Hand-over note after visiting a furniture retailer

The retailer sells to families in small flats. They want an extending dining table that seats six every day and eight when visitors come. They expect to sell 300 a year.

What they need:

- Closed, it takes up no more than 1,600 x 1,000 mm. The tabletop is 740 to 760 mm high, to suit their chairs.
- Their armchair is 540 mm wide, with arms 620 mm high. It must slide under the edge at every side place with no leg in the way: two chairs a side closed, three a side extended. One more person sits at each end.
- Closed, it is also the family's worktop. It must wipe clean, with nowhere for crumbs to lodge.
- One adult changes it over, sliding with no more than 60 N. Nothing may drag on the floor, and everything needed stays in the table.
- It carries 600 N anywhere over the legs' footprint. Extended, it must not tip when someone leans with 300 N, 50 mm in from an end.
- A 200 N pull on the edge must not shift the top, closed or extended.
- Extended, no step in the surface is over 0.5 mm.
- It lives in heated homes, dry in winter and damp in summer. It is extended weekly for ten years, and the owner can then sand the surface back.
- It weighs 50 kg at most, because two people carry it upstairs. The legs come off and go back on with common hand tools, again at each house move.

Works cost should stay under 700 euros.

A small joinery will build it in batches. There is no money for moulds or press tools, only for jigs they make themselves, and two joiners do the assembly.

# The design

**Where the third chair sits**

Two 540 mm chairs need 1,080 mm between the legs. Three would need 1,620 mm, more than the whole closed table may measure. The third chair must therefore sit beyond a leg, with at least 540 mm of clear edge.

I make the table 1,400 x 900 mm with 80 mm legs, which leaves 1,240 mm between them, and extend it by 600 mm at one end only. The extended table is 2,000 mm long.

**One top that moves as a whole**

A top that splits in the middle puts a joint across the worktop. On fixed legs it also gains only 300 mm at each end, too little for a chair. Getting 540 mm at both ends takes 1,080 mm of leaf, and legs that travel with the halves would drag on the floor.

A draw leaf under a fixed top keeps the surface whole. But that top has to rise and drop by the leaf's thickness each time, so it can't be held down, and it rubs on the leaf.

So the whole top rolls 730 mm lengthwise over a standing frame. The leaf goes on the uncovered end, and the top is pushed back against it. The 130 mm beyond the leaf's 600 mm leaves room for pins and fingers.

**A leaf that fits only when turned**

The leaf is 900 mm across in use, but the long aprons are 860 mm apart. It therefore stows a quarter turn round, 600 mm wide, on two felted rests carried by two cross bearers.

The 80 mm apron depth is fully used. From the top down:

- 17 mm for the stiffeners under the moving top
- 5 mm of air
- 20 mm of leaf
- 2 mm of felt
- 20 mm of rest
- 16 mm of bearer

The underside is 642 mm from the floor, so the chair arms pass.

**Oak, and its weight**

Veneered board can't be sanded back repeatedly, so the panels are solid. Pine would save about 16 kg but dents easily. Oak moves less with the seasons than beech.

Panels are 20 mm thick. At 25 mm, top and leaf would gain 0.009 m³ x 740 kg/m³ = 6.7 kg.

**Rolling the top and holding down its tail**

Purpose-made slides would break the cost aim, so I buy a pair of ball runners rated at 120 kg. The fixed rail is 1,050 mm long and fits between the corner blocks. The moving rail is only 313 mm, so it never shows under the overhang. On a 1,240 mm table it would shrink to about 150 mm.

Fully out, the moving parts (225 N) balance about 350 mm beyond the runner screws' centre, and the end apron's bearing line is 323 mm from it. That line carries 225 x 350 / 323 = 244 N. Oak on oak at a friction of 0.4 would need 98 N to slide. PTFE pads at 0.12 need 29 N.

Four pads sit on this apron, the lock apron. Six more under the top's long edges stay 0.4 mm clear of the frame and touch only under heavy load, so they don't fight the runners.

Two oak T-bars, 44 x 25 mm, stiffen the overhang. They raise the panel's second moment of area from 0.60 to 1.53 million mm⁴ for 1 kg. A plain panel would need to be 27 mm thick, nearly 7 kg more. The bars run in T-shaped notches in the lock apron, which hold that end down with 1 mm of play.

**A top that changes width**

I allow 1.5% across the grain over a year, or 13.5 mm on 900 mm. The runner screws sit in crosswise slots. The bars, 270 mm off centre, move about 2 mm either way and have 2.5 mm a side.

The leaf's grain runs across the table, so its pegs stay in line with the frame. The price is that its ends and the top's long edges can stand about 3 mm out of line.

**Shut, and joined**

Closed, a sprung 8 mm pin on the lock apron enters a steel strip under the top. The strip also keeps the pin from wearing a groove in the oak.

Extended, three pins align the joint and two cam catches pull it shut. Two pegs tie the leaf to the long aprons. The 8 mm gap between top and frame lets the 5 mm strip and the 6 mm keepers pass.

**Corners that come apart**

Glued tenons would be lighter on hardware, but the legs must come off. Each apron end carries a glued and screwed block, and an M8 bolt runs through it into a threaded insert in the leg. Two dowels stop the apron turning.

**Making 300 a year**

- Top and leaf are edge-glued, sanded to one thickness and routed. All face holes are blind and leave at least 4 mm of wood.
- Legs are laminated, routed and jig-drilled. Their holes mirror about the diagonal, so one leg fits every corner.
- Aprons, blocks, bearers, rests and bars are sawn from planed or moulded sections and drilled in jigs. The lock apron is also notched on the router. The battens are sawn, then slotted on the router.
- Pads are sawn from PTFE strip and the lock strip from flat bar. The lock bracket is laser-cut and bent once, so its holes stay clear of the bend. Felts are die-cut to plain outlines.
- Runners, catches, lock plunger, warning plate, inserts, dowels, pins and all fasteners are bought.

**Order of assembly**

1. Glue blocks and dowels to the aprons; fit inserts to the legs.
2. Bolt the legs to the end aprons.
3. Join the long aprons with the bearers, then bolt on both ends.
4. Fit rests, stop, felts, lock, frame pads, warning plate and runners.
5. Fit the bars, strip, pads, feet and keepers under the top. Thread the bars through their notches and screw the top to the runners.
6. Screw on the two cross battens, which only now can go between the runner flanges.
7. Fit out the leaf and stow it.

**Check against the note**

- Closed size and height: met, 1,400 x 900 x 750 mm.
- Chairs: met. There is 1,240 mm between the legs, 600 mm beyond them, and 22 mm above the arms.
- Wipes clean: met for crumbs, one unbroken top when closed. Not shown for stains: the oil or lacquer isn't specified yet, and must be chosen and tried.
- One adult, nothing dragging, leaf kept inside: met by the layout.
- Sliding force: to be tested. It is 29 N at the pads, and an estimated 50 N if a runner sits 0.4 mm low.
- 600 N over the frame: to be tested. On a long edge, one runner sees an estimated 325 N, or 515 N if it sits 0.4 mm high. Its half of the rating is 589 N. A 90 kg pair, at 441 N each, would fall 74 N short, and a closer setting would not last, because the apron between their screws and its top edge moves 22.5 mm x 1.5% = 0.3 mm over a year.
- 300 N lean: met with the leaf in place. Frame, leaf and top hold down 162 + 86 + 23 = 271 N·m, and 271 / 0.56 m = about 480 N. With the top fully out and the leaf lifted away, it tips at about 225 N. Nobody may lean or sit there during the change. The instructions say so, and so does a plate inside the far end apron, which faces the overhang and is in sight while the top is open. A warning doesn't stop it tipping, so this hazard stays open: the retailer must say whether a warning is enough, or the table needs a shorter stroke or a far end about 4 kg heavier, which adds to the missed mass. The end's drop under 300 N is an estimated 6 mm, or 11 mm at a corner, also to be tested.
- 200 N pull: to be tested. Closed, the strip sees 200 / (8 x 5) = 5 N/mm². The pin enters 6 mm, and lifting that end may take back about 3 mm. Extended, the catches and pegs hold the top; the lock does not.
- Step of 0.5 mm: to be tested. Pin play allows 0.2 mm either way, before drilling scatter.
- Weekly use for ten years, through dry and damp seasons: to be tested. Sanding back: met, solid wood throughout.
- Mass: missed, 56 kg against 50. That is the price of solid oak. A lighter frame would tip still sooner during the change, so the question to the retailer is whether the 8 kg leaf may be carried up separately, leaving an estimated 48 kg, to be confirmed on the scales.
- Removable legs: met, eight bolts and a 13 mm spanner, with metal threads.
- Works cost: not costed. Catalogue hardware, one leg pattern and sawn sections serve it, but supplier prices and joinery hours have to be added up against the 700 euros before release.

The 8 mm gap under the top stays visible, which is the cost of passing the strip and keepers through it.

Open points, not yet in the model that follows:

- The retailer's answers on the leaf and on tipping during the change: both hold up release.
- The oil or lacquer: to be chosen and tried for stains.

design.py (build123d, millimetres) builds the pieces and their assembly, and ends with product, the parts list, where each made piece names the folder of its shop programs. Its other words: bodies: what moves as one, the first standing still; joins: how the copies of a body hold; joints: a tree, each at 0 in the pose drawn; after: joints that move first; holds_by: the pair that keeps a setting, or hand, or load; loose: taken away before the rest moves; stops: copies that meet at the end of a range; order: each copy with the way it comes from, and how far; show: about six seconds of the product at work; carries: the load of its use; yearly: how many are made in a year; spec: the ratings, loads, sizes and flows of such a product; turn: leaves its place by turning.

FILE: design.py
"""Extending oak dining table. The top rolls out on two ball runners and uncovers the stowed leaf."""
from math import cos, radians, sin

from build123d import *


# Top and leaf: edge-glued panels of oak staves
LENGTH, WIDTH, HEIGHT = 1400, 900, 750
PANEL_T, EDGE_R = 20, 2
LEAF_W = 600
STROKE = 730
OVERRUN = 4  # the runners go on past the closed position, so the lock always finds its hole
GAP = 8  # between top and frame
TOP_Z = HEIGHT - PANEL_T
FRAME_Z = TOP_Z - GAP
LEAF_X, LEAF_Z = 150, 680  # middle and underside of the stowed leaf
LAID_X = (LENGTH - LEAF_W) / 2  # middle of the leaf in use

# Frame
LEG, LEG_R = 80, 3
FELT_T, FELT_R, GLIDE = 2, 5, 60  # felt under the legs
LEG_H = FRAME_Z - FELT_T
LEG_X, LEG_Y = (LENGTH - LEG) / 2, (WIDTH - LEG) / 2
APRON_T, APRON_H, APRON_R = 20, 80, 1.5
LONG_L, END_L = LENGTH - 2 * LEG, WIDTH - 2 * LEG
APRON_Z = FRAME_Z - APRON_H / 2
BLOCK_L, BLOCK_W = 50, 40
BLOCK_SCREW_Z = (-28, 28)
BLOCK_SCREW_D, BLOCK_SCREW_L, BLOCK_SINK = 4, 45, 10
BLOCK_CLEAR, BLOCK_BORE, BLOCK_PILOT = 4.5, 8.5, 2.8
BLOCK_HEAD = BLOCK_SINK + BLOCK_BORE / 2 - BLOCK_SCREW_D  # depth of the seated screw head
BOLT_D, BOLT_L, BOLT_CLEAR, WASHER_T = 8, 70, 9, 2  # ISO 4017 M8, its length
INSERT_D, INSERT_L, INSERT_SOCKET, INSERT_PILOT, INSERT_DEPTH = 13, 25, 5, 11, 27
DOWEL_D, DOWEL_L, DOWEL_Z = 8, 30, (-20, 20)
DOWEL_DEPTH = DOWEL_L / 2 + 1
SMALL_D, SMALL_CLEAR, SMALL_SINK, SMALL_PILOT, SMALL_L = 3.5, 3.8, 7, 2.5, 16  # screws of the fittings

# Leaf stowage: two felted rests run from bearer to bearer, and carry the leaf's tail on its way in and out
BEARER_X, BEARER_W, BEARER_T = (-150, LAID_X), 60, 16
BEARER_L = WIDTH - 2 * APRON_T
BEARER_Z = FRAME_Z - APRON_H + BEARER_T / 2
BEARER_DOWELS = (-16, 16)
BEARER_DOWEL_IN = 12  # into the apron
REST_W, REST_Y, REST_SCREW_L = 40, (-125, 125), 30
REST_X, REST_L = sum(BEARER_X) / 2, BEARER_X[1] - BEARER_X[0] + BEARER_W
REST_H = LEAF_Z - FELT_T - BEARER_Z - BEARER_T / 2
STOP_W, STOP_L, STOP_H = 20, REST_Y[1] - REST_Y[0] - REST_W, REST_H - 2  # between the rests; the peg feet meet it

# Leaf joint
PEG_Y = (WIDTH - APRON_T) / 2  # two pegs under the leaf drop into the long aprons, and hold the extended top
PEG_IN, PEG_HOLE, PEG_SINK, PEG_DEPTH = 10, 9, 14, 15  # countersunk to lead the pegs in
NOSE_D, NOSE_L = 4, 2.5  # of pegs and pins
FOOT_L, FOOT_W, FOOT_Y = 50, 18, 250  # feet level the leaf with the top, and brace its pegs
PIN_Y, PIN_IN = (-270, 0, 270), 20
SOCKET_D, SOCKET_DEPTH, SOCKET_SWELL = 8.4, 12, 2  # the outer sockets are drilled three times, so the top can swell
LATCH_Y, LATCH_SET = 180, 20  # off the centre line, and the pivot from the leaf's edge

# Two ramped feet seat the closed top on the end apron, and keep the keepers off it
TOP_FOOT_X, TOP_FOOT_Y, RAMP_L, RAMP_H = LENGTH / 2 - APRON_T + FOOT_W / 2, 90, 8, 2
TOP_FOOT_SECTION = [(-FOOT_W / 2, 0), (-FOOT_W / 2, -GAP), (FOOT_W / 2 - RAMP_L, -GAP), (FOOT_W / 2, RAMP_H - GAP), (FOOT_W / 2, 0)]

# Ball runner, bought
RAIL_L, RAIL_H, RAIL_W, RAIL_T = 1050, 45, 12, 1.5
RIB_H, RIB_T = 16, 2.5
LIP_HOLE, LIP_HOLE_X = 4, 400  # in the upper lip, beside the raceway
RAIL_Z = FRAME_Z - RAIL_H / 2
RAIL_SCREWS = (-513, -256, -192, 192, 256, 513)
SCREW_D, SCREW_CLEAR, SCREW_PILOT, PILOT_DEPTH = 4.5, 4.8, 3.2, 15
RAIL_SCREW_L, FLANGE_SCREW_L = 17, 16
BALL_D, BALL_PITCH, BALLS, BALL_Y, BALL_Z = 6, 18, 37, 7.5, 18
CAGE_L, CAGE_T, CAGE_Y = BALLS * BALL_PITCH, 0.8, 3
CAGE_X = -STROKE / 4
SLIDER_L = RAIL_L - 2 * RAIL_T - STROKE - OVERRUN  # the moving rail stays inside the frame
SLIDER_X = -(STROKE + OVERRUN) / 2
FLANGE_W, FLANGE_T, FLANGE_SLOT, FLANGE_BACK = 25, 2, 13, RAIL_W + 0.5
FLANGE_SCREWS, FLANGE_SCREW_Y = (-135, -45, 45, 135), 26
FLANGE_Y = WIDTH / 2 - APRON_T - FLANGE_SCREW_Y

# Two battens stiffen the top over the runners. They go in after it, trimmed to fit between the flanges, and are
# screwed fast at its centre line, so it stays centred while it swells in the slots
BATTEN_W, BATTEN_T, BATTEN_PLAY = 45, 25, 1
BATTEN_L = BEARER_L - 2 * (FLANGE_BACK + FLANGE_W) - BATTEN_PLAY
BATTEN_X = [STROKE + SLIDER_X + x for x in (FLANGE_SCREWS[0], FLANGE_SCREWS[-1])]
BATTEN_SLOTS = [(0, y) for y in (-360, -180, 180, 360)]
BATTEN_SCREW_L, HEAD_W, HEAD_L, HEAD_DEPTH = 30, 10, 18, 9

# Two T-section bars, glued and screwed along the top, stiffen the overhang. They run through T-shaped notches
# in the lock apron, which hold that end of the top down and leave it room to swell
BAR_L, BAR_W, BAR_T, BAR_NECK, BAR_FLANGE = 900, 44, 25, 24, 9
BAR_X, BAR_Y = (BAR_L - LENGTH) / 2 + EDGE_R, (-270, 270)
BAR_SCREWS, BAR_SCREW_L, BAR_PILOT_DEPTH = (-400, 0, 400), 40, 16
BAR_HALF = [(BAR_W / 2, 0), (BAR_W / 2, BAR_FLANGE), (BAR_NECK / 2, BAR_FLANGE), (BAR_NECK / 2, BAR_T)]
BAR_SECTION = BAR_HALF + [(-y, z) for y, z in BAR_HALF[::-1]]
NOTCH_W, NOTCH_NECK, NOTCH_R = BAR_W + 7, BAR_NECK + 5, 3.5
NOTCH_LIP, NOTCH_DEPTH = BAR_T - BAR_FLANGE - GAP - 1, BAR_T - GAP + 2

# Travel lock: an index plunger M16 x 1.5 on an angle bracket, just behind the end where the top is pulled.
# Its pin rides on a steel strip under the top's centre line, and snaps into the one hole as the table closes
STRIP_L, STRIP_W, STRIP_T, STRIP_X = 810, 30, 5, -290
STRIP_SCREWS = [(x, y) for x in (-380, 0, 380) for y in (-9, 9)]
LOCK_D, LOCK_PIN, LOCK_TRAVEL, LOCK_THREAD, LOCK_HEX = 16, 8, 8, 26, 8
LOCK_REACH, LOCK_CLEAR = 46, 2  # from the end apron, and under the strip
LOCK_IN = LOCK_TRAVEL - LOCK_CLEAR
LOCK_X = -LENGTH / 2 + APRON_T + LOCK_REACH
LOCK_Z = TOP_Z - STRIP_T - LOCK_CLEAR - LOCK_THREAD
LOCK_HOLE, RELIEF_D, RELIEF_DEPTH = 9, 12, 3  # in the strip, and for the pin's tip in the top
BRACKET_W, BRACKET_L, BRACKET_H, BRACKET_T, BRACKET_R = 60, 66, 55, 5, 5
BRACKET_HOLE, BRACKET_CORNER, BRACKET_SCREW_HOLE, BRACKET_SCREW_L = 16.5, 5, 5, 20
BRACKET_SCREWS = [(y, z) for y in (-20, 20) for z in (-16, -40)]

# PTFE pads put heavy loads on the frame instead of the balls. Four on the lock apron carry the overhang, and the inner
# two of them guide the strip sideways. Three are let into each side of the top, just clear of the long aprons:
# the runners alone set the top's height there, and the pads come down only under a load
PAD_W, PAD_L, PAD_SCREWS, PAD_SCREW_L, PAD_SINK, PAD_PLAY = 16, 60, (-12, 12), 20, 10, 0.3
PAD_Y = [side * y for side in (-1, 1) for y in ((STRIP_W + PAD_L) / 2 + PAD_PLAY, 325)]
SIDE_PADS = [(x, y) for y in (-436, 436) for x in (150, 365, 580)]
RECESS_L, RECESS_W, RECESS_R, RECESS_DEPTH = PAD_L + 10, PAD_W + 2, 6.5, 0.4  # its depth is the pads' clearance

# Table catch, bought: a flat hook turns round the keeper's stud, and its spiral edge wedges the joint shut
LATCH_T, LATCH_BOSS, LATCH_HOLES = 2, 0.5, [(0, -15), (0, 15)]
CAM_R, CAM_SLOPE, STUD_D = 32, 0.05, 6  # pivot to stud with the joint shut; mm drawn a degree
LATCH_OPEN, LATCH_SPARE = 100, 25  # degrees from open to shut, and beyond that for wear and scatter
KEEPER_HOLES = [(12, -9), (12, 9)]
KEEPER_X = LENGTH / 2 + LATCH_SET - CAM_R

# Warning plate, bought: glued inside the end apron, it faces the overhang while the top is open
PLATE_L, PLATE_H, PLATE_T, PLATE_Z = 200, 50, 1, 12  # the last is its height above the apron's middle

UP = (Align.CENTER, Align.CENTER, Align.MIN)
DOWN = (Align.CENTER, Align.CENTER, Align.MAX)
# Each turns a hole's or fastener's z to the way it faces
TO_X, TO_NX, TO_Y, TO_NY, TO_NZ = Rot(0, 90, 0), Rot(0, -90, 0), Rot(-90, 0, 0), Rot(90, 0, 0), Rot(180, 0, 0)

# Features in the panels' undersides
FLANGE_PILOTS = [(STROKE + SLIDER_X + x, y) for y in (FLANGE_Y, -FLANGE_Y) for x in FLANGE_SCREWS]
BATTEN_PILOTS = [(x, y) for x in BATTEN_X for _, y in sorted([(0, 0), *BATTEN_SLOTS])]
BAR_PILOTS = [(BAR_X + x, y) for y in BAR_Y for x in BAR_SCREWS]
KEEPER_PILOTS = [(KEEPER_X - x, side + y) for side in (-LATCH_Y, LATCH_Y) for x, y in KEEPER_HOLES]
PAD_PILOTS = [(x + dx, y) for x, y in SIDE_PADS for dx in PAD_SCREWS]
STRIP_PILOTS = [(STRIP_X + x, y) for x, y in STRIP_SCREWS]
LATCH_PILOTS = [(side + y, LEAF_W / 2 - LATCH_SET + x) for side in (-LATCH_Y, LATCH_Y) for x, y in LATCH_HOLES]
PEGS = [(-PEG_Y, 0), (PEG_Y, 0)]

# Jig-drilled holes: places, diameter, depth and, if there is one, the countersink
LEG_FACES = [Pos(-LEG / 2, 0, APRON_Z - FELT_T) * TO_NX, Pos(0, -LEG / 2, APRON_Z - FELT_T) * TO_NY]
LEG_HOLES = [  # they mirror about the diagonal, so one leg fits every corner
    (LEG_FACES, INSERT_PILOT, INSERT_DEPTH),
    ([Pos(0, (LEG - APRON_T) / 2, z) * LEG_FACES[0] for z in DOWEL_Z], DOWEL_D, DOWEL_DEPTH),
    ([Pos((LEG - APRON_T) / 2, 0, z) * LEG_FACES[1] for z in DOWEL_Z], DOWEL_D, DOWEL_DEPTH)]
SOCKETS = [Pos(LENGTH / 2, y + dy, PANEL_T / 2) * TO_X for y in PIN_Y for dy in ((-SOCKET_SWELL, 0, SOCKET_SWELL) if y else (0,))]
TOP_HOLES = [(SOCKETS, SOCKET_D, SOCKET_DEPTH)]
LEAF_HOLES = [([Pos(x, LEAF_W / 2, PANEL_T / 2) * TO_Y for x in PIN_Y], DOWEL_D, PIN_IN)]
REST_SEATS = [Pos(0, y, -BEARER_T / 2) * TO_NZ for y in REST_Y]
BEARER_HOLES = [([Pos(x, end * BEARER_L / 2) * way for end, way in ((-1, TO_NY), (1, TO_Y)) for x in BEARER_DOWELS],
                 DOWEL_D, DOWEL_L - BEARER_DOWEL_IN + 1), (REST_SEATS, BLOCK_CLEAR, BEARER_T, 2 * BLOCK_SCREW_D)]
REST_HOLES = [([Pos(x - REST_X, 0) * TO_NZ for x in BEARER_X], BLOCK_PILOT, PILOT_DEPTH)]
BAR_HOLES = [([Pos(x, 0) * TO_NZ for x in BAR_SCREWS], BLOCK_CLEAR, BAR_T, 2 * BLOCK_SCREW_D)]
PAD_HOLES = [([Pos(0, y, GAP) for y in PAD_SCREWS], SMALL_CLEAR, GAP, PAD_SINK)]
STRIP_HOLES = [([Pos(x, y) * TO_NZ for x, y in STRIP_SCREWS], SMALL_CLEAR, STRIP_T, SMALL_SINK),
               ([Pos(LOCK_X - STRIP_X, 0) * TO_NZ], LOCK_HOLE, STRIP_T)]
PEG_FOOT_HOLES = [([Pos()], DOWEL_D, GAP)]
BLOCK_SCREWS = [Pos(0, -BLOCK_W / 2, z) * TO_NY for z in BLOCK_SCREW_Z]
BLOCK_SEATS = [at * Pos(0, 0, -BLOCK_SINK) for at in BLOCK_SCREWS]
BLOCK_HOLES = [([Pos(BLOCK_L / 2, 0) * TO_X], BOLT_CLEAR, BLOCK_L), (BLOCK_SCREWS, BLOCK_BORE, BLOCK_SINK)]


def apron_holes(length):
    return [([Pos(end * length / 2, APRON_T / 2, z) * way for end, way in ((-1, TO_NX), (1, TO_X)) for z in DOWEL_Z], DOWEL_D, DOWEL_DEPTH),
            ([Pos(end * (length - BLOCK_L) / 2, 0, z) * TO_NY for end in (-1, 1) for z in BLOCK_SCREW_Z], BLOCK_PILOT, PILOT_DEPTH)]


END_HOLES = apron_holes(END_L)
LOCK_APRON_HOLES = END_HOLES + [
    ([Pos(x, 0, LOCK_Z - APRON_Z + z) * TO_NY for x, z in BRACKET_SCREWS], SCREW_PILOT, PILOT_DEPTH),
    ([Pos(x + dx, APRON_T / 2, APRON_H / 2) for x in PAD_Y for dx in PAD_SCREWS], SMALL_PILOT, PILOT_DEPTH)]


def long_holes(hand):
    """Front and back apron are mirror images; hand is 1 where the apron's x is the table's."""
    return apron_holes(LONG_L) + [
        ([Pos(x, 0, RAIL_Z - APRON_Z) * TO_NY for x in RAIL_SCREWS], SCREW_PILOT, PILOT_DEPTH),
        ([Pos(hand * x + dx, 0, BEARER_Z - APRON_Z) * TO_NY for x in BEARER_X for dx in BEARER_DOWELS], DOWEL_D, BEARER_DOWEL_IN + 1),
        ([Pos(hand * LAID_X, APRON_T / 2, APRON_H / 2)], PEG_HOLE, PEG_DEPTH, PEG_SINK)]


BACK_HOLES, FRONT_HOLES = long_holes(1), long_holes(-1)


def drill(places, diameter, depth, sink=0):
    with Locations(*places):
        Cylinder(diameter / 2, depth, align=DOWN, mode=Mode.SUBTRACT)
        if sink:
            Cone(diameter / 2, sink / 2, (sink - diameter) / 2, align=DOWN, mode=Mode.SUBTRACT)


def make_top():
    with BuildPart() as top:
        Box(LENGTH, WIDTH, PANEL_T, align=UP)
        fillet(top.edges(), EDGE_R)
        with BuildSketch(), Locations(*SIDE_PADS):
            RectangleRounded(RECESS_L, RECESS_W, RECESS_R)
        extrude(amount=RECESS_DEPTH, mode=Mode.SUBTRACT)
        drill([Pos(LOCK_X, 0) * TO_NZ], RELIEF_D, RELIEF_DEPTH)
        drill([Pos(x, y) * TO_NZ for x, y in FLANGE_PILOTS + BATTEN_PILOTS], SCREW_PILOT, PILOT_DEPTH)
        drill([Pos(x, y) * TO_NZ for x, y in BAR_PILOTS], BLOCK_PILOT, BAR_PILOT_DEPTH)
        drill([Pos(x, y) * TO_NZ for x, y in STRIP_PILOTS + PAD_PILOTS + KEEPER_PILOTS], SMALL_PILOT, PILOT_DEPTH)
        drill(*TOP_HOLES[0])
        with Locations(*SOCKETS), Locations((0, 0, -SOCKET_DEPTH)):  # the drill's points
            Cone(0, SOCKET_D / 2, 0.3 * SOCKET_D, align=DOWN, mode=Mode.SUBTRACT)
    return top.part


def make_leaf():
    with BuildPart() as leaf:
        Box(WIDTH, LEAF_W, PANEL_T, align=UP)
        fillet(leaf.edges(), EDGE_R)
        drill([Pos(x, y) * TO_NZ for x, y in PEGS], DOWEL_D, PEG_IN)
        drill([Pos(x, y) * TO_NZ for x, y in LATCH_PILOTS], SMALL_PILOT, PILOT_DEPTH)
        drill(*LEAF_HOLES[0])
    return leaf.part


def make_leg():
    with BuildPart() as leg:
        Box(LEG, LEG, LEG_H, align=UP)
        fillet(leg.edges(), LEG_R)
        for holes in LEG_HOLES:
            drill(*holes)
    return leg.part


def apron(length, hole_list):
    """Along x, with the inner face on y = 0."""
    with BuildPart() as rail:
        with BuildSketch(Plane.YZ):
            with Locations((APRON_T / 2, 0)):
                RectangleRounded(APRON_T, APRON_H, APRON_R)
        extrude(amount=length / 2, both=True)
        for holes in hole_list:
            drill(*holes)
    return rail.part


def make_back_apron():
    return apron(LONG_L, BACK_HOLES)


def make_front_apron():
    return apron(LONG_L, FRONT_HOLES)


def make_end_apron():
    return apron(END_L, END_HOLES)


def make_lock_apron():
    with BuildPart() as rail:
        add(apron(END_L, LOCK_APRON_HOLES))
        with BuildSketch(Plane.XZ):
            with Locations(*[(x, APRON_H / 2) for x in BAR_Y]):
                Rectangle(NOTCH_NECK, 2 * NOTCH_DEPTH)
                with Locations((0, -NOTCH_LIP)):
                    RectangleRounded(NOTCH_W, NOTCH_DEPTH - NOTCH_LIP, NOTCH_R, align=(Align.CENTER, Align.MAX))
        extrude(amount=-APRON_T, mode=Mode.SUBTRACT)
    return rail.part


def make_corner_block():
    with BuildPart() as block:
        Box(BLOCK_L, BLOCK_W, APRON_H)
        for holes in BLOCK_HOLES:
            drill(*holes)
        with Locations(*BLOCK_SEATS):
            CounterSinkHole(BLOCK_CLEAR / 2, BLOCK_BORE / 2, BLOCK_W, 90)
    return block.part


def make_bearer():
    with BuildPart() as bearer:
        Box(BEARER_W, BEARER_L, BEARER_T)
        fillet(bearer.edges().filter_by(Axis.Y), APRON_R)
        for holes in BEARER_HOLES:
            drill(*holes)
    return bearer.part


def make_leaf_rest():
    with BuildPart() as rest:
        Box(REST_L, REST_W, REST_H, align=UP)
        fillet(rest.edges().filter_by(Axis.X), APRON_R)
        drill(*REST_HOLES[0])
    return rest.part


def make_leaf_stop():
    with BuildPart() as stop:
        Box(STOP_W, STOP_L, STOP_H, align=UP)
        fillet(stop.edges().filter_by(Axis.Y), APRON_R)
    return stop.part


def make_leaf_foot():
    with BuildPart() as foot:
        Box(FOOT_W, FOOT_L, GAP, align=DOWN)
        fillet(foot.edges().filter_by(Axis.Y), APRON_R)
    return foot.part


def make_peg_foot():
    with BuildPart() as foot:
        add(make_leaf_foot())
        drill(*PEG_FOOT_HOLES[0])
    return foot.part


def make_top_foot():
    with BuildPart() as foot:
        with BuildSketch(Plane.XZ):
            Polygon(*TOP_FOOT_SECTION, align=None)
        extrude(amount=FOOT_L / 2, both=True)
    return foot.part


def make_batten():
    with BuildPart() as batten:
        Box(BATTEN_W, BATTEN_L, BATTEN_T, align=UP)
        fillet(batten.edges().filter_by(Axis.Y), APRON_R)
        for length, width, depth in ((HEAD_L, HEAD_W, HEAD_DEPTH), (FLANGE_SLOT, SCREW_CLEAR, BATTEN_T)):
            with BuildSketch():
                Circle(width / 2)
                with Locations(*BATTEN_SLOTS):
                    SlotOverall(length, width, rotation=90)
            extrude(amount=depth, mode=Mode.SUBTRACT)
    return batten.part


def make_guide_bar():
    with BuildPart() as bar:
        with BuildSketch(Plane.YZ):
            Polygon(*BAR_SECTION, align=None)
        extrude(amount=BAR_L / 2, both=True)
        drill(*BAR_HOLES[0])
    return bar.part


def felt(width, length, thickness):
    with BuildPart() as pad:
        with BuildSketch():
            RectangleRounded(width, length, FELT_R)
        extrude(amount=thickness)
    return pad.part


def make_floor_glide():
    return felt(GLIDE, GLIDE, FELT_T)


def make_rest_felt():
    return felt(REST_L, REST_W - 2 * APRON_R, FELT_T)


def make_slide_pad():
    with BuildPart() as pad:
        Box(PAD_W, PAD_L, GAP, align=UP)
        fillet(pad.edges().filter_by(Axis.Y), APRON_R)
        drill(*PAD_HOLES[0])
    return pad.part


def make_lock_strip():
    with BuildPart() as strip:
        Box(STRIP_L, STRIP_W, STRIP_T, align=UP)
        for holes in STRIP_HOLES:
            drill(*holes)
    return strip.part


def make_lock_bracket():
    """The back lies on x = 0, the shelf's underside on z = 0."""
    with BuildPart() as bracket:
        with BuildSketch(Plane.XZ) as section:
            low = BRACKET_T - BRACKET_H
            Polygon((0, low), (BRACKET_T, low), (BRACKET_T, 0), (BRACKET_L, 0), (BRACKET_L, BRACKET_T), (0, BRACKET_T), align=None)
            fillet(section.vertices().sort_by_distance((BRACKET_T, 0))[0], BRACKET_R)
            fillet(section.vertices().sort_by_distance((0, BRACKET_T))[0], BRACKET_R + BRACKET_T)
        extrude(amount=BRACKET_W / 2, both=True)
        fillet(bracket.edges().filter_by(Axis.Z).group_by(Axis.X)[-1], BRACKET_CORNER)
        fillet(bracket.edges().filter_by(Axis.X).group_by(Axis.Z)[0], BRACKET_CORNER)
        drill([Pos(LOCK_REACH, 0, BRACKET_T)], BRACKET_HOLE, BRACKET_T)
        drill([Pos(BRACKET_T, y, z) * TO_X for y, z in BRACKET_SCREWS], BRACKET_SCREW_HOLE, BRACKET_T)
    return bracket.part

# Bought units. The runner lies along x, with its back on y = 0 and the table's middle toward -y.
# Its rails are rolled from sheet and its balls turn in the cage; rib, moving rail and balls are drawn solid

def make_fixed_rail():
    with BuildPart() as rail:
        with BuildSketch(Plane.YZ):
            with Locations((-RAIL_W / 2, 0)):
                RectangleRounded(RAIL_W, RAIL_H, BALL_D / 2 + RAIL_T)
                RectangleRounded(RAIL_W - 2 * RAIL_T, RAIL_H - 2 * RAIL_T, BALL_D / 2, mode=Mode.SUBTRACT)
            with Locations((-RAIL_W, 0)):
                Rectangle(RAIL_W, 2 * BALL_Z, mode=Mode.SUBTRACT)
            with Locations((-RIB_T / 2, 0)):
                Rectangle(RIB_T, RIB_H)
        extrude(amount=RAIL_L / 2, both=True)
        with Locations(*[(end * (RAIL_L - RAIL_T) / 2, -RAIL_W / 2) for end in (-1, 1)]):  # end stops
            Box(RAIL_T, RAIL_W, RIB_H)
        with Locations(*[Pos(x, -RIB_T) * TO_NY for x in RAIL_SCREWS]):
            CounterSinkHole(SCREW_CLEAR / 2, SCREW_D, RIB_T, 90)
        drill([Pos(end * LIP_HOLE_X, -RAIL_W / 3, RAIL_H / 2) for end in (-1, 1)], LIP_HOLE, 2 * RAIL_T)
    return rail.part


def make_ball_cage():
    with BuildPart() as cage:
        with BuildSketch(Plane.YZ.offset(-CAGE_L / 2)):
            with Locations((-CAGE_Y, 0)):
                Rectangle(BALL_D, 2 * BALL_Z + CAGE_T, align=(Align.MAX, Align.CENTER))
            with Locations((-CAGE_Y - CAGE_T, 0)):
                Rectangle(BALL_D, 2 * BALL_Z - CAGE_T, align=(Align.MAX, Align.CENTER), mode=Mode.SUBTRACT)
        extrude(amount=CAGE_L)
        with BuildSketch(Plane.XZ):
            with GridLocations(2 * BALL_PITCH, 0, BALLS // 2, 1):
                Circle(BALL_D / 2)
            with GridLocations(2 * BALL_PITCH, RIB_H + BALL_D / 2, BALLS // 2 - 1, 2):
                SlotOverall(BALL_PITCH, BALL_D / 2)
        extrude(amount=CAGE_Y + CAGE_T, mode=Mode.SUBTRACT)
        with Locations(Plane.XZ.offset(BALL_Y)), GridLocations(BALL_PITCH, 2 * BALL_Z, BALLS, 2):
            Sphere(BALL_D / 2 - 0.05, rotation=(90, 0, 90))
    return cage.part


def make_moving_rail():
    back, face, high = -FLANGE_BACK, -BALL_Y + BALL_D / 2, TOP_Z - RAIL_Z
    with BuildPart() as rail:
        with BuildSketch(Plane.YZ):
            with Locations(((back + face) / 2, 0)):
                Rectangle(face - back, 2 * (BALL_Z - RAIL_T))
            with Locations((face, 0)):
                Rectangle(2 * BALL_D, RIB_H - BALL_D, mode=Mode.SUBTRACT)
            with Locations((-BALL_Y, -BALL_Z), (-BALL_Y, BALL_Z)):  # raceways
                Circle(BALL_D / 2, mode=Mode.SUBTRACT)
            with Locations((back, high)):  # angle flange
                Rectangle(FLANGE_T, high + BALL_Z - RAIL_T, align=Align.MAX)
                Rectangle(FLANGE_W, FLANGE_T, align=Align.MAX)
        extrude(amount=SLIDER_L / 2, both=True)
        with BuildSketch(Plane.XY.offset(high)):  # crosswise slots let the top swell
            with Locations(*[(x, -FLANGE_SCREW_Y) for x in FLANGE_SCREWS]):
                SlotOverall(FLANGE_SLOT, SCREW_CLEAR, rotation=90)
        extrude(amount=-FLANGE_T, mode=Mode.SUBTRACT)
    return rail.part


def hexagon(flats, height):
    with BuildPart() as prism:
        with BuildSketch():
            RegularPolygon(flats / 2, 6, major_radius=False)
        extrude(amount=height)
    return prism.part


def make_lock_body():
    with BuildPart() as body:
        Cylinder(LOCK_D / 2, LOCK_THREAD, align=DOWN)
        add(hexagon(19, LOCK_HEX))
        Hole(LOCK_PIN / 2 + 0.03)
    return body.part


def make_lock_pin():
    knob_d, knob_h, low = 31, 29, LOCK_HEX + 0.3
    with BuildPart() as pin:
        with BuildSketch(Plane.XZ) as section:
            tip = -LOCK_THREAD - LOCK_TRAVEL
            Polygon((0, tip), (LOCK_PIN / 2, tip), (LOCK_PIN / 2, low), (knob_d / 3, low), (knob_d / 3, low + knob_h / 3),
                    (knob_d / 2, low + knob_h / 2), (knob_d / 2, low + knob_h), (0, low + knob_h), align=None)
            fillet(section.vertices().group_by(Axis.X)[-1], 6)
        revolve(axis=Axis.Z)
        chamfer(pin.edges().group_by(Axis.Z)[0], 0.6)
    return pin.part


def make_lock_nut():
    with BuildPart() as nut:
        add(hexagon(24, 8))
        Hole(LOCK_D / 2)
    return nut.part


def make_warning_plate():
    """Along x, with its back on y = 0."""
    with BuildPart() as plate:
        Box(PLATE_L, PLATE_T, PLATE_H, align=(Align.CENTER, Align.MAX, Align.CENTER))
    return plate.part


def polar(radius, angle):
    return radius * cos(radians(angle)), radius * sin(radians(angle))


def make_latch_base():
    long, wide, boss, head, head_t = 18, 44, 14, 11, 1.5
    with BuildPart() as base:
        with BuildSketch():
            SlotOverall(wide, long, rotation=90)
        extrude(amount=LATCH_T)
        Cylinder(boss / 2, LATCH_T + LATCH_BOSS, align=UP)
        with Locations((0, 0, LATCH_T + LATCH_BOSS)):  # the rivet is set tight on the lever
            Cylinder(STUD_D / 2, LATCH_T, align=UP)
            with Locations((0, 0, LATCH_T)):
                Cylinder(head / 2, head_t, align=UP)
        drill([Pos(x, y, LATCH_T) for x, y in LATCH_HOLES], SMALL_CLEAR, LATCH_T, SMALL_SINK)
    return base.part


def make_latch_lever():
    """As shut, with the stud on +x."""
    hook, arm, root, tip, handle, knob_h = 9, 14, -45, 30, polar(50, -110), 5
    spiral = [polar(CAM_R + (STUD_D + hook) / 2 + CAM_SLOPE * angle, angle) for angle in (root, 0, tip)]
    with BuildPart() as lever:
        with BuildSketch(Plane.XY.offset(LATCH_T + LATCH_BOSS)):
            with BuildLine() as edge:
                ThreePointArc(*spiral)
            SlotArc(edge.edge(), hook)
            for x, y in (spiral[0], handle):
                SlotCenterPoint((x / 2, y / 2), (x, y), arm)
            Circle(STUD_D / 2 + 0.05, mode=Mode.SUBTRACT)
        extrude(amount=LATCH_T)
        with Locations((*handle, 2 * LATCH_T + LATCH_BOSS)):  # thumb knob
            Cone(arm / 2 - 1, arm / 4, knob_h, align=UP)
    return lever.part


def make_keeper():
    long, wide, front, high, head, head_t = 28, 30, 9, 6, 10, 1.2
    with BuildPart() as keeper:
        with BuildSketch():
            with Locations((long / 2 - front, 0)):
                RectangleRounded(long, wide, head / 2)
        extrude(amount=LATCH_T)
        Cylinder(STUD_D / 2, high, align=UP)
        with Locations((0, 0, high)):
            Cylinder(head / 2, head_t, align=DOWN)
        drill([Pos(x, y, LATCH_T) for x, y in KEEPER_HOLES], SMALL_CLEAR, LATCH_T, SMALL_SINK)
    return keeper.part


def wood_screw(d, length, pan=False):
    """Countersunk or pan head, with a cross recess."""
    head = [(d / 2, 0), (d, 0), (d, 0.4 * d), (0.6 * d, 0.7 * d), (0, 0.7 * d)] if pan else [(d / 2, -d / 2), (d, 0), (0, 0)]
    with BuildPart() as screw:
        with BuildSketch(Plane.XZ):
            Polygon((0, -length), (d / 2, 1.2 * d - length), *head, align=None)
        revolve(axis=Axis.Z)
        with Locations((0, 0, head[-1][1])), PolarLocations(0, 2, angular_range=180):
            Box(d, d / 5, 0.4 * d, align=DOWN, mode=Mode.SUBTRACT)
    return screw.part


def make_leg_bolt():
    with BuildPart() as bolt:
        add(hexagon(13, 5.3))
        Cylinder(BOLT_D / 2, BOLT_L, align=DOWN)
        chamfer(bolt.edges().group_by(Axis.Z)[0], 0.6)
    return bolt.part


def washer(outside, bore):
    # The spring washer is split; it is drawn as a closed ring, pressed flat
    with BuildPart() as ring:
        Cylinder(outside / 2, WASHER_T, align=UP)
        Hole(bore / 2)
    return ring.part


def make_insert():
    with BuildPart() as insert:
        Cylinder(INSERT_D / 2, INSERT_L, align=DOWN)
        Hole(BOLT_D / 2)
        add(hexagon(8.2, -INSERT_SOCKET), mode=Mode.SUBTRACT)
    return insert.part


def make_dowel():
    with BuildPart() as dowel:
        Cylinder(DOWEL_D / 2, DOWEL_L)
        chamfer(dowel.edges().filter_by(GeomType.CIRCLE), 1)
    return dowel.part


def make_table_pin():
    with BuildPart() as pin:
        with Locations((0, 0, DOWEL_L / 2 - NOSE_L)):
            Cylinder(DOWEL_D / 2, DOWEL_L - NOSE_L, align=DOWN)
            Cone(DOWEL_D / 2, NOSE_D / 2, NOSE_L, align=UP)
        chamfer(pin.edges().group_by(Axis.Z)[0], 1)
    return pin.part


# Places. Aprons: back, front, right, left; each has two ends, with x pointing into the leg.
APRONS = [Rot(0, 0, a) * Pos(0, out / 2 - APRON_T, APRON_Z) for a, out in ((0, WIDTH), (180, WIDTH), (-90, LENGTH), (90, LENGTH))]
ENDS = [at * Rot(0, a, 0) * Pos(length / 2, 0) for at, length in zip(APRONS, (LONG_L, LONG_L, END_L, END_L)) for a in (0, 180)]
BOLTS = [end * Pos(-BLOCK_L, -BLOCK_W / 2) * TO_NX for end in ENDS]
LEGS = [Pos(x * LEG_X, y * LEG_Y, FELT_T) * Rot(0, 0, a) for x, y, a in ((1, 1, 0), (1, -1, -90), (-1, 1, 90), (-1, -1, 180))]
BEARERS = [Pos(x, 0, BEARER_Z) for x in BEARER_X]
RESTS = [Pos(REST_X, y, BEARER_Z + BEARER_T / 2) for y in REST_Y]
RAILS = [at * Pos(0, 0, RAIL_Z - APRON_Z) for at in APRONS[:2]]
TOP, LEAF = Pos(-STROKE, 0, TOP_Z), Pos(LEAF_X, 0, LEAF_Z)
BRACKET, LOCK = Pos(LOCK_X - LOCK_REACH, 0, LOCK_Z), Pos(LOCK_X, 0, LOCK_Z)
LATCHES = [LEAF * Pos(x, LEAF_W / 2 - LATCH_SET) * Rot(0, 0, 90) * TO_NZ for x in (-LATCH_Y, LATCH_Y)]
KEEPERS = [TOP * Pos(KEEPER_X, y) * Rot(0, 180, 0) for y in (-LATCH_Y, LATCH_Y)]
PADS = [Pos((APRON_T - LENGTH) / 2, y, FRAME_Z) for y in PAD_Y]
PADS += [TOP * Pos(x, y, RECESS_DEPTH) * Rot(0, 0, 90) * TO_NZ for x, y in SIDE_PADS]

if __name__ == "__main__":
    leg, block, bearer, batten = make_leg(), make_corner_block(), make_bearer(), make_batten()
    peg_foot, top_foot, bar = make_peg_foot(), make_top_foot(), make_guide_bar()
    rest, rest_felt, glide, pad, foot = make_leaf_rest(), make_rest_felt(), make_floor_glide(), make_slide_pad(), make_leaf_foot()
    fixed_rail, cage, moving_rail = make_fixed_rail(), make_ball_cage(), make_moving_rail()
    base, lever, keeper = make_latch_base(), make_latch_lever(), make_keeper()
    bolt, insert, dowel, table_pin = make_leg_bolt(), make_insert(), make_dowel(), make_table_pin()
    flat_washer, spring_washer = washer(24, 8.4), washer(14.8, 8.1)
    block_screw, rail_screw = wood_screw(BLOCK_SCREW_D, BLOCK_SCREW_L), wood_screw(SCREW_D, RAIL_SCREW_L)
    flange_screw, bracket_screw, batten_screw = [wood_screw(SCREW_D, n, pan=True) for n in (FLANGE_SCREW_L, BRACKET_SCREW_L, BATTEN_SCREW_L)]
    small_screw, pad_screw = wood_screw(SMALL_D, SMALL_L), wood_screw(SMALL_D, PAD_SCREW_L)
    rest_screw, bar_screw = wood_screw(BLOCK_SCREW_D, REST_SCREW_L), wood_screw(BLOCK_SCREW_D, BAR_SCREW_L)
    assembly = Compound(children=[
        *[at * leg for at in LEGS],  # Leg
        *[at * Pos(0, 0, -FELT_T) * glide for at in LEGS],  # Floor glide
        *[at * pad for at in PADS],  # Slide pad
        *[at * Pos(0, y, GAP - (PAD_SINK - SMALL_SINK) / 2) * pad_screw for at in PADS for y in PAD_SCREWS],  # Pad screw
        APRONS[0] * make_back_apron(),  # Back apron-1
        APRONS[1] * make_front_apron(),  # Front apron-1
        APRONS[2] * make_end_apron(),  # End apron-1
        APRONS[3] * make_lock_apron(),  # Lock apron-1
        *[at * Pos(-BLOCK_L / 2, -BLOCK_W / 2) * block for at in ENDS],  # Corner block
        *[at * Pos(-BLOCK_L / 2, BLOCK_HEAD - BLOCK_W, z) * TO_NY * block_screw for at in ENDS for z in BLOCK_SCREW_Z],  # Block screw
        *[at * Pos(0, APRON_T / 2, z) * TO_X * dowel for at in ENDS for z in DOWEL_Z],  # Dowel
        *[at * Pos(0, 0, -BLOCK_L) * insert for at in BOLTS],  # Insert
        *[at * flat_washer for at in BOLTS],  # Washer
        *[at * Pos(0, 0, WASHER_T) * spring_washer for at in BOLTS],  # Spring washer
        *[at * Pos(0, 0, 2 * WASHER_T) * bolt for at in BOLTS],  # Leg bolt
        *[at * bearer for at in BEARERS],  # Bearer
        *[at * Pos(x, end * ((BEARER_L - DOWEL_L) / 2 + BEARER_DOWEL_IN)) * TO_Y * dowel
          for at in BEARERS for end in (1, -1) for x in BEARER_DOWELS],  # Bearer dowel
        *[at * rest for at in RESTS],  # Leaf rest
        *[at * Pos(0, 0, REST_H) * rest_felt for at in RESTS],  # Rest felt
        *[at * seat * rest_screw for at in BEARERS for seat in REST_SEATS],  # Rest screw
        BEARERS[1] * Pos(0, 0, BEARER_T / 2) * make_leaf_stop(),  # Leaf stop-1
        *[at * fixed_rail for at in RAILS],  # Fixed rail
        *[Pos(CAGE_X, 0) * at * cage for at in RAILS],  # Ball cage
        *[Pos(SLIDER_X, 0) * at * moving_rail for at in RAILS],  # Moving rail
        *[Pos(x, 0) * at * Pos(0, -RIB_T) * TO_NY * rail_screw for at in RAILS for x in RAIL_SCREWS],  # Rail screw
        BRACKET * make_lock_bracket(),  # Lock bracket-1
        *[BRACKET * Pos(BRACKET_T, y, z) * TO_X * bracket_screw for y, z in BRACKET_SCREWS],  # Bracket screw
        LOCK * TO_NZ * make_lock_body(),  # Lock body-1
        LOCK * Pos(0, 0, -LOCK_IN) * TO_NZ * make_lock_pin(),  # Lock pin-1
        LOCK * Pos(0, 0, BRACKET_T) * make_lock_nut(),  # Lock nut-1
        APRONS[2] * Pos(0, 0, PLATE_Z) * make_warning_plate(),  # Warning plate-1
        TOP * make_top(),  # Top-1
        *[TOP * Pos(x, y, -FLANGE_T) * TO_NZ * flange_screw for x, y in FLANGE_PILOTS],  # Flange screw
        *[TOP * Pos(x, 0, -BATTEN_T) * batten for x in BATTEN_X],  # Batten
        *[TOP * Pos(x, y, HEAD_DEPTH - BATTEN_T) * TO_NZ * batten_screw for x, y in BATTEN_PILOTS],  # Batten screw
        *[TOP * Pos(BAR_X, y, -BAR_T) * bar for y in BAR_Y],  # Guide bar
        *[TOP * Pos(x, y, -BAR_T) * TO_NZ * bar_screw for x, y in BAR_PILOTS],  # Bar screw
        TOP * Pos(STRIP_X, 0, -STRIP_T) * make_lock_strip(),  # Lock strip-1
        *[TOP * Pos(x, y, -STRIP_T) * TO_NZ * small_screw for x, y in STRIP_PILOTS],  # Strip screw
        *[TOP * Pos(TOP_FOOT_X, y) * top_foot for y in (-TOP_FOOT_Y, TOP_FOOT_Y)],  # Top foot
        *[at * keeper for at in KEEPERS],  # Keeper
        *[at * Pos(x, y, LATCH_T) * small_screw for at in KEEPERS for x, y in KEEPER_HOLES],  # Keeper screw
        LEAF * make_leaf(),  # Leaf-1
        *[LEAF * Pos(x, y) * foot for x, _ in PEGS for y in (-FOOT_Y, FOOT_Y)],  # Leaf foot
        *[LEAF * Pos(x, y) * peg_foot for x, y in PEGS],  # Peg foot
        *[LEAF * Pos(x, y, PEG_IN - DOWEL_L / 2) * TO_NZ * table_pin for x, y in PEGS],  # Peg
        *[LEAF * Pos(x, (LEAF_W + DOWEL_L) / 2 - PIN_IN, PANEL_T / 2) * TO_Y * table_pin for x in PIN_Y],  # Alignment pin
        *[at * base for at in LATCHES],  # Latch base
        *[at * Rot(0, 0, -LATCH_OPEN) * lever for at in LATCHES],  # Latch lever
        *[at * Pos(x, y, LATCH_T) * small_screw for at in LATCHES for x, y in LATCH_HOLES],  # Latch screw
    ])


def copies(name, count, batch=0):
    return [f"{name}-{batch * count + k + 1}" for k in range(count)]


def put(names, way, travel=60, **more):
    return {"put": [names] if isinstance(names, str) else names, "from": list(way), "travel": travel, **more}


def axis(place, x, y, z):
    return [round(v) for v in (place * Pos(x, y, z)).position - place.position]


def slid(way):
    # The rolling balls carry their cages half as far as the top; the cages are free slides, moved alongside it
    return {"top": way, "cage 1": way / 2, "cage 2": way / 2}


def made(name, material="oak", finish="oak"):
    return {name: {"folder": name.lower().replace(" ", "_"), "material": material, "finish": finish}}


def bought(name, grams, material="zinc steel", finish="zinc steel", **more):
    return {"bought": name, "material": material, "finish": finish, "grams": grams, **more}


def thread(d, pitch, start, end, male=True):
    return {"male": male, "d": d, "pitch": pitch, "from": [0, 0, start], "to": [0, 0, end]}


def pan_screw(d, length, grams):
    return bought(f"pan head wood screw {d} x {length}", grams, threads=[thread(d, -0.45 * d, 0, -length)])


APRON_NAMES = ["Back apron-1", "Front apron-1", "End apron-1", "Lock apron-1"]
END_LEGS = [1, 3, 4, 2, 2, 1, 3, 4]  # the leg at each apron end
RUNNER = "table extension ball runner 45 x 1050, opens 734, 120 kg a pair"
PLUNGER = "index plunger M16x1.5, pin 8, travel 8, with rest position"
LATCH = "table leaf catch, flat cam hook, reach 32, draws 3, zinc steel, 300 N"
DOWEL = bought("wood dowel 8 x 30, beech, plain", 1.1, "beech", "beech")
TABLE_PIN = bought("table leaf pin 8 x 30, beech, tapered nose", 1.1, "beech", "beech")
SMALL_SCREW = {"bought": "WOOD 3.5x16"}
ABOVE, BELOW = (0, 0, 1), (0, 0, -1)
FRAME_PADS, TOP_PADS = copies("Slide pad", 4), copies("Slide pad", 10)[4:]
FRAME_PAD_SCREWS, TOP_PAD_SCREWS = copies("Pad screw", 8), copies("Pad screw", 20)[8:]
TILT, DRAW = 5, 1050  # the leaf is tipped on the rests' left ends and drawn out
TILT_AT, DRAW_WAY = [REST_X - REST_L / 2, 0, LEAF_Z], [cos(radians(TILT)), 0, sin(radians(TILT))]

order = []
for k, name in enumerate(APRON_NAMES):
    inward = axis(APRONS[k], 0, -1, 0)
    order.append({"group": name[:-2] + " unit", "steps": [
        {"put": [name]}, put(copies("Corner block", 2, k), inward), put(copies("Block screw", 4, k), inward),
        *[put(copies("Dowel", 2, e), axis(ENDS[e], 1, 0, 0)) for e in (2 * k, 2 * k + 1)]]})
UNITS = ["@" + group["group"] for group in order]
for k in range(2):
    order.append({"group": f"bearer {k + 1}", "steps": [
        {"put": [f"Bearer-{k + 1}"]}, put(copies("Bearer dowel", 2, 2 * k), (0, 1, 0)), put(copies("Bearer dowel", 2, 2 * k + 1), (0, -1, 0))]})
for n in range(1, 5):
    order.append({"group": f"leg {n}", "steps": [
        {"put": [f"Leg-{n}"]}, put(f"Floor glide-{n}", BELOW),
        *[put(f"Insert-{e + 1}", axis(ENDS[e], -1, 0, 0)) for e in range(8) if END_LEGS[e] == n]]})


def bolt_up(ends):
    return [put(f"{name}-{e + 1}", axis(ENDS[e], -1, 0, 0), travel)
            for e in ends for name, travel in (("Washer", 20), ("Spring washer", 20), ("Leg bolt", BOLT_L + 5))]


for k, side in ((2, "right"), (3, "left")):
    ends = (2 * k, 2 * k + 1)
    order.append({"group": f"{side} end", "steps": [
        {"put": [UNITS[k]]}, *[put(f"@leg {END_LEGS[e]}", axis(ENDS[e], 1, 0, 0)) for e in ends], *bolt_up(ends)]})

order += [
    {"put": [UNITS[0]]}, put("@bearer 1", (0, -1, 0)), put("@bearer 2", (0, -1, 0)), put(UNITS[1], (0, -1, 0)),
    put("@right end", (1, 0, 0)), put("@left end", (-1, 0, 0)), *bolt_up(range(4)),
    put(copies("Leaf rest", 2), ABOVE), put("Leaf stop-1", ABOVE), put(copies("Rest screw", 4), BELOW), put(copies("Rest felt", 2), ABOVE),
    put("Lock bracket-1", (1, 0, 0)), put(copies("Bracket screw", 4), (1, 0, 0)),
    put(["Lock body-1", "Lock pin-1"], BELOW), put("Lock nut-1", ABOVE), put(FRAME_PADS, ABOVE), put(FRAME_PAD_SCREWS, ABOVE),
    put("Warning plate-1", (-1, 0, 0))]

for k in range(2):
    inward, cage_name, slider_name = axis(RAILS[k], 0, -1, 0), f"Ball cage-{k + 1}", f"Moving rail-{k + 1}"
    order += [put([f"Fixed rail-{k + 1}", cage_name, slider_name], inward), put(copies("Rail screw", 3, 2 * k + 1), inward),
              put(copies("Rail screw", 3, 2 * k), inward, aside={cage_name: [STROKE / 2, 0, 0], slider_name: [STROKE, 0, 0]})]
order += [
    {"group": "top", "steps": [
        {"put": ["Top-1"]}, put([*copies("Guide bar", 2), "Lock strip-1", *TOP_PADS, *copies("Top foot", 2), *copies("Keeper", 2)], BELOW),
        put(copies("Bar screw", 6) + copies("Strip screw", 6) + TOP_PAD_SCREWS + copies("Keeper screw", 4), BELOW)]},
    {"put": ["@top"], "path": [[-200, 0, 0], [0, 0, 60]]},  # its bars are threaded into the notches
    put(copies("Flange screw", 8), BELOW), put(copies("Batten", 2), BELOW, 100), put(copies("Batten screw", 10), BELOW),
    {"group": "leaf", "steps": [
        {"put": ["Leaf-1"]}, put(copies("Leaf foot", 4) + copies("Peg foot", 2), BELOW), put(copies("Peg", 2), BELOW),
        put(copies("Alignment pin", 3), (0, 1, 0)),
        *[put([f"Latch base-{n}", f"Latch lever-{n}"], BELOW) for n in (1, 2)], put(copies("Latch screw", 4), BELOW)]},
    put("@leaf", DRAW_WAY, DRAW, turn={"at": TILT_AT, "axis": [0, -1, 0], "angle": TILT})]

product = {
    "name": "Extending oak dining table",
    "yearly": 300,
    "pieces": {
        **made("Top"), **made("Leaf"), **made("Leg"), **made("Back apron"), **made("Front apron"), **made("End apron"),
        **made("Lock apron"), **made("Corner block"), **made("Bearer"), **made("Leaf rest"), **made("Leaf foot"),
        **made("Peg foot"), **made("Top foot"), **made("Batten"), **made("Guide bar"), **made("Leaf stop"),
        **made("Floor glide", "felt", "brown felt"), **made("Rest felt", "felt", "brown felt"), **made("Slide pad", "PTFE", "brown plastic"),
        **made("Lock bracket", "mild steel S235", "zinc steel"), **made("Lock strip", "mild steel S235", "zinc steel"),
        "Fixed rail": bought(RUNNER, 940), "Ball cage": bought(RUNNER, 240), "Moving rail": bought(RUNNER, 520),
        "Lock body": bought(PLUNGER, 35, threads=[thread(LOCK_D, 1.5, -1, -LOCK_THREAD)]),
        "Lock pin": bought(PLUNGER, 35, "steel pin, blackened, with a pa6 knob", "black"),
        "Lock nut": {"bought": "ISO4035 M16x1.5"},
        "Warning plate": bought("engraved plate 200 x 50 x 1, self-adhesive, Top open: table can tip. Do not lean or sit on it.", 10.5, "ABS", "black"),
        "Latch base": bought(LATCH, 13), "Latch lever": bought(LATCH, 29),
        "Keeper": bought("keeper with stud for table leaf catch, zinc steel, 300 N", 13),
        "Leg bolt": {"bought": "ISO4017 M8x70"},
        "Washer": bought("large or penny washer ISO7093 M8, 24 x 2, zinc steel", 6.2),
        "Spring washer": bought("spring lock washer M8, DIN 127 B, 8.1 x 14.8 x 2", 1.6),
        "Insert": bought("screw-in insert nut M8 x 25, type E, for an 11 mm hole", 5, "zinc alloy", "zinc",
                         threads=[thread(BOLT_D, 1.25, -INSERT_L, -INSERT_SOCKET, male=False), thread(INSERT_D, -4, 0, -INSERT_L)]),
        "Block screw": {"bought": "WOOD 4x45"}, "Rail screw": {"bought": "WOOD 4.5x17"},
        "Flange screw": pan_screw(SCREW_D, FLANGE_SCREW_L, 2.5), "Bracket screw": pan_screw(SCREW_D, BRACKET_SCREW_L, 2.8),
        "Batten screw": pan_screw(SCREW_D, BATTEN_SCREW_L, 3.6),
        "Bar screw": {"bought": "WOOD 4x40"}, "Pad screw": {"bought": "WOOD 3.5x20"}, "Rest screw": {"bought": "WOOD 4x30"},
        "Keeper screw": SMALL_SCREW, "Latch screw": SMALL_SCREW, "Strip screw": SMALL_SCREW,
        "Dowel": DOWEL, "Bearer dowel": DOWEL, "Peg": TABLE_PIN, "Alignment pin": TABLE_PIN},
    "bodies": {
        "frame": ["Leg-1"],
        "top": ["Top-1", *copies("Moving rail", 2), *copies("Flange screw", 8), *copies("Keeper", 2), *copies("Keeper screw", 4),
                *copies("Batten", 2), *copies("Batten screw", 10), *copies("Top foot", 2), *copies("Guide bar", 2), *copies("Bar screw", 6),
                "Lock strip-1", *copies("Strip screw", 6), *TOP_PADS, *TOP_PAD_SCREWS],
        **{f"cage {n}": [f"Ball cage-{n}"] for n in (1, 2)},
        "lock": ["Lock pin-1"],
        "leaf": ["Leaf-1", *copies("Leaf foot", 4), *copies("Peg foot", 2), *copies("Peg", 2), *copies("Alignment pin", 3),
                 *copies("Latch base", 2), *copies("Latch screw", 4)],
        **{f"lever {n}": [f"Latch lever-{n}"] for n in (1, 2)}},
    "joins": [[a, b, "glue"] for a, b in [
        *[(f"Corner block-{e + 1}", APRON_NAMES[e // 2]) for e in range(8)],
        *[(f"Dowel-{k + 1}", APRON_NAMES[k // 4]) for k in range(16)],
        *[(f"Bearer dowel-{k + 1}", other) for k in range(8) for other in (f"Bearer-{k // 4 + 1}", APRON_NAMES[k // 2 % 2])],
        *[(rest, bearer) for rest in copies("Leaf rest", 2) for bearer in copies("Bearer", 2)], ("Leaf stop-1", "Bearer-2"),
        ("Warning plate-1", "End apron-1"),
        *zip(copies("Rest felt", 2), copies("Leaf rest", 2)), *zip(copies("Floor glide", 4), copies("Leg", 4)),
        *[(name, "Top-1") for name in copies("Top foot", 2) + copies("Guide bar", 2)],
        *zip(copies("Peg", 2), copies("Peg foot", 2)),
        *[(name, "Leaf-1") for name in copies("Leaf foot", 4) + copies("Peg foot", 2) + copies("Peg", 2) + copies("Alignment pin", 3)]]],
    "joints": [
        # A quarter turn of the pulled knob parks the pin against its spring; only the pull is a joint
        {"name": "lock", "type": "slide", "on": "frame", "moves": "lock", "at": [LOCK_X, 0, LOCK_Z], "axis": BELOW,
         "range": [-LOCK_IN, LOCK_CLEAR], "after": {"top": STROKE}, "holds_by": ["Lock pin-1", "Lock body-1"]},
        {"name": "top", "type": "slide", "on": "frame", "moves": "top", "at": [SLIDER_X, WIDTH / 2 - APRON_T - BALL_Y, RAIL_Z], "axis": [1, 0, 0],
         "range": [0, STROKE + OVERRUN], "holds_by": ["Lock pin-1", "Lock strip-1"]},
        *[{"name": f"cage {n}", "type": "slide", "on": "frame", "moves": f"cage {n}", "at": list((Pos(CAGE_X, 0) * at * Pos(0, -BALL_Y)).position),
           "axis": [1, 0, 0], "range": [0, (STROKE + OVERRUN) / 2]} for n, at in enumerate(RAILS, 1)],
        # The leaf stays stowed while the top slides, and comes out only with the top open. Hands then give it a quarter
        # turn and lay it on its pegs at LAID_X; the top comes back by STROKE - LEAF_W, and the catches tie it to the leaf.
        # Only the leaf's way out is a joint
        {"name": "draw", "type": "turn-slide", "on": "frame", "moves": "leaf", "at": TILT_AT,
         "axis": DRAW_WAY, "about": [0, -1, 0], "range": {"slide": [0, DRAW], "turn": [0, TILT]},
         "after": {"draw.turn": TILT}, "loose": True, "holds_by": "hand"},
        *[{"name": f"lever {n}", "type": "hinge", "on": "leaf", "moves": f"lever {n}", "at": list(at.position), "axis": BELOW,
           "range": [0, LATCH_OPEN + LATCH_SPARE], "holds_by": [f"Latch lever-{n}", f"Latch base-{n}"]}
          for n, at in enumerate(LATCHES, 1)]],
    "stops": [{"joint": "top", "at": at, "between": ["Moving rail-1", "Fixed rail-1"]} for at in (0, STROKE + OVERRUN)],
    "order": order,
    "show": [
        {"move": slid(STROKE), "seconds": 1.7},
        {"move": {"lock": -LOCK_IN}, "seconds": 0.3},
        {"move": {"lock": LOCK_CLEAR}, "seconds": 0.4},
        {"move": slid(0), "seconds": 1.7},
        {"move": {"lock": 0}, "seconds": 0.1},
        {"move": {"draw.turn": TILT}, "seconds": 0.4},
        {"move": {"draw.slide": LEAF_W}, "seconds": 1.2}],
    "carries": [{"on": ["Top-1"], "newtons": 600}],
    "spec": {"size": [LENGTH + STROKE, WIDTH, HEIGHT],
             "grams": 56000,
             "loads": [{"on": "Top-1", "newtons": 300, "way": BELOW, "at": [50 - LENGTH / 2 - LEAF_W, 0, HEIGHT]}]},
}
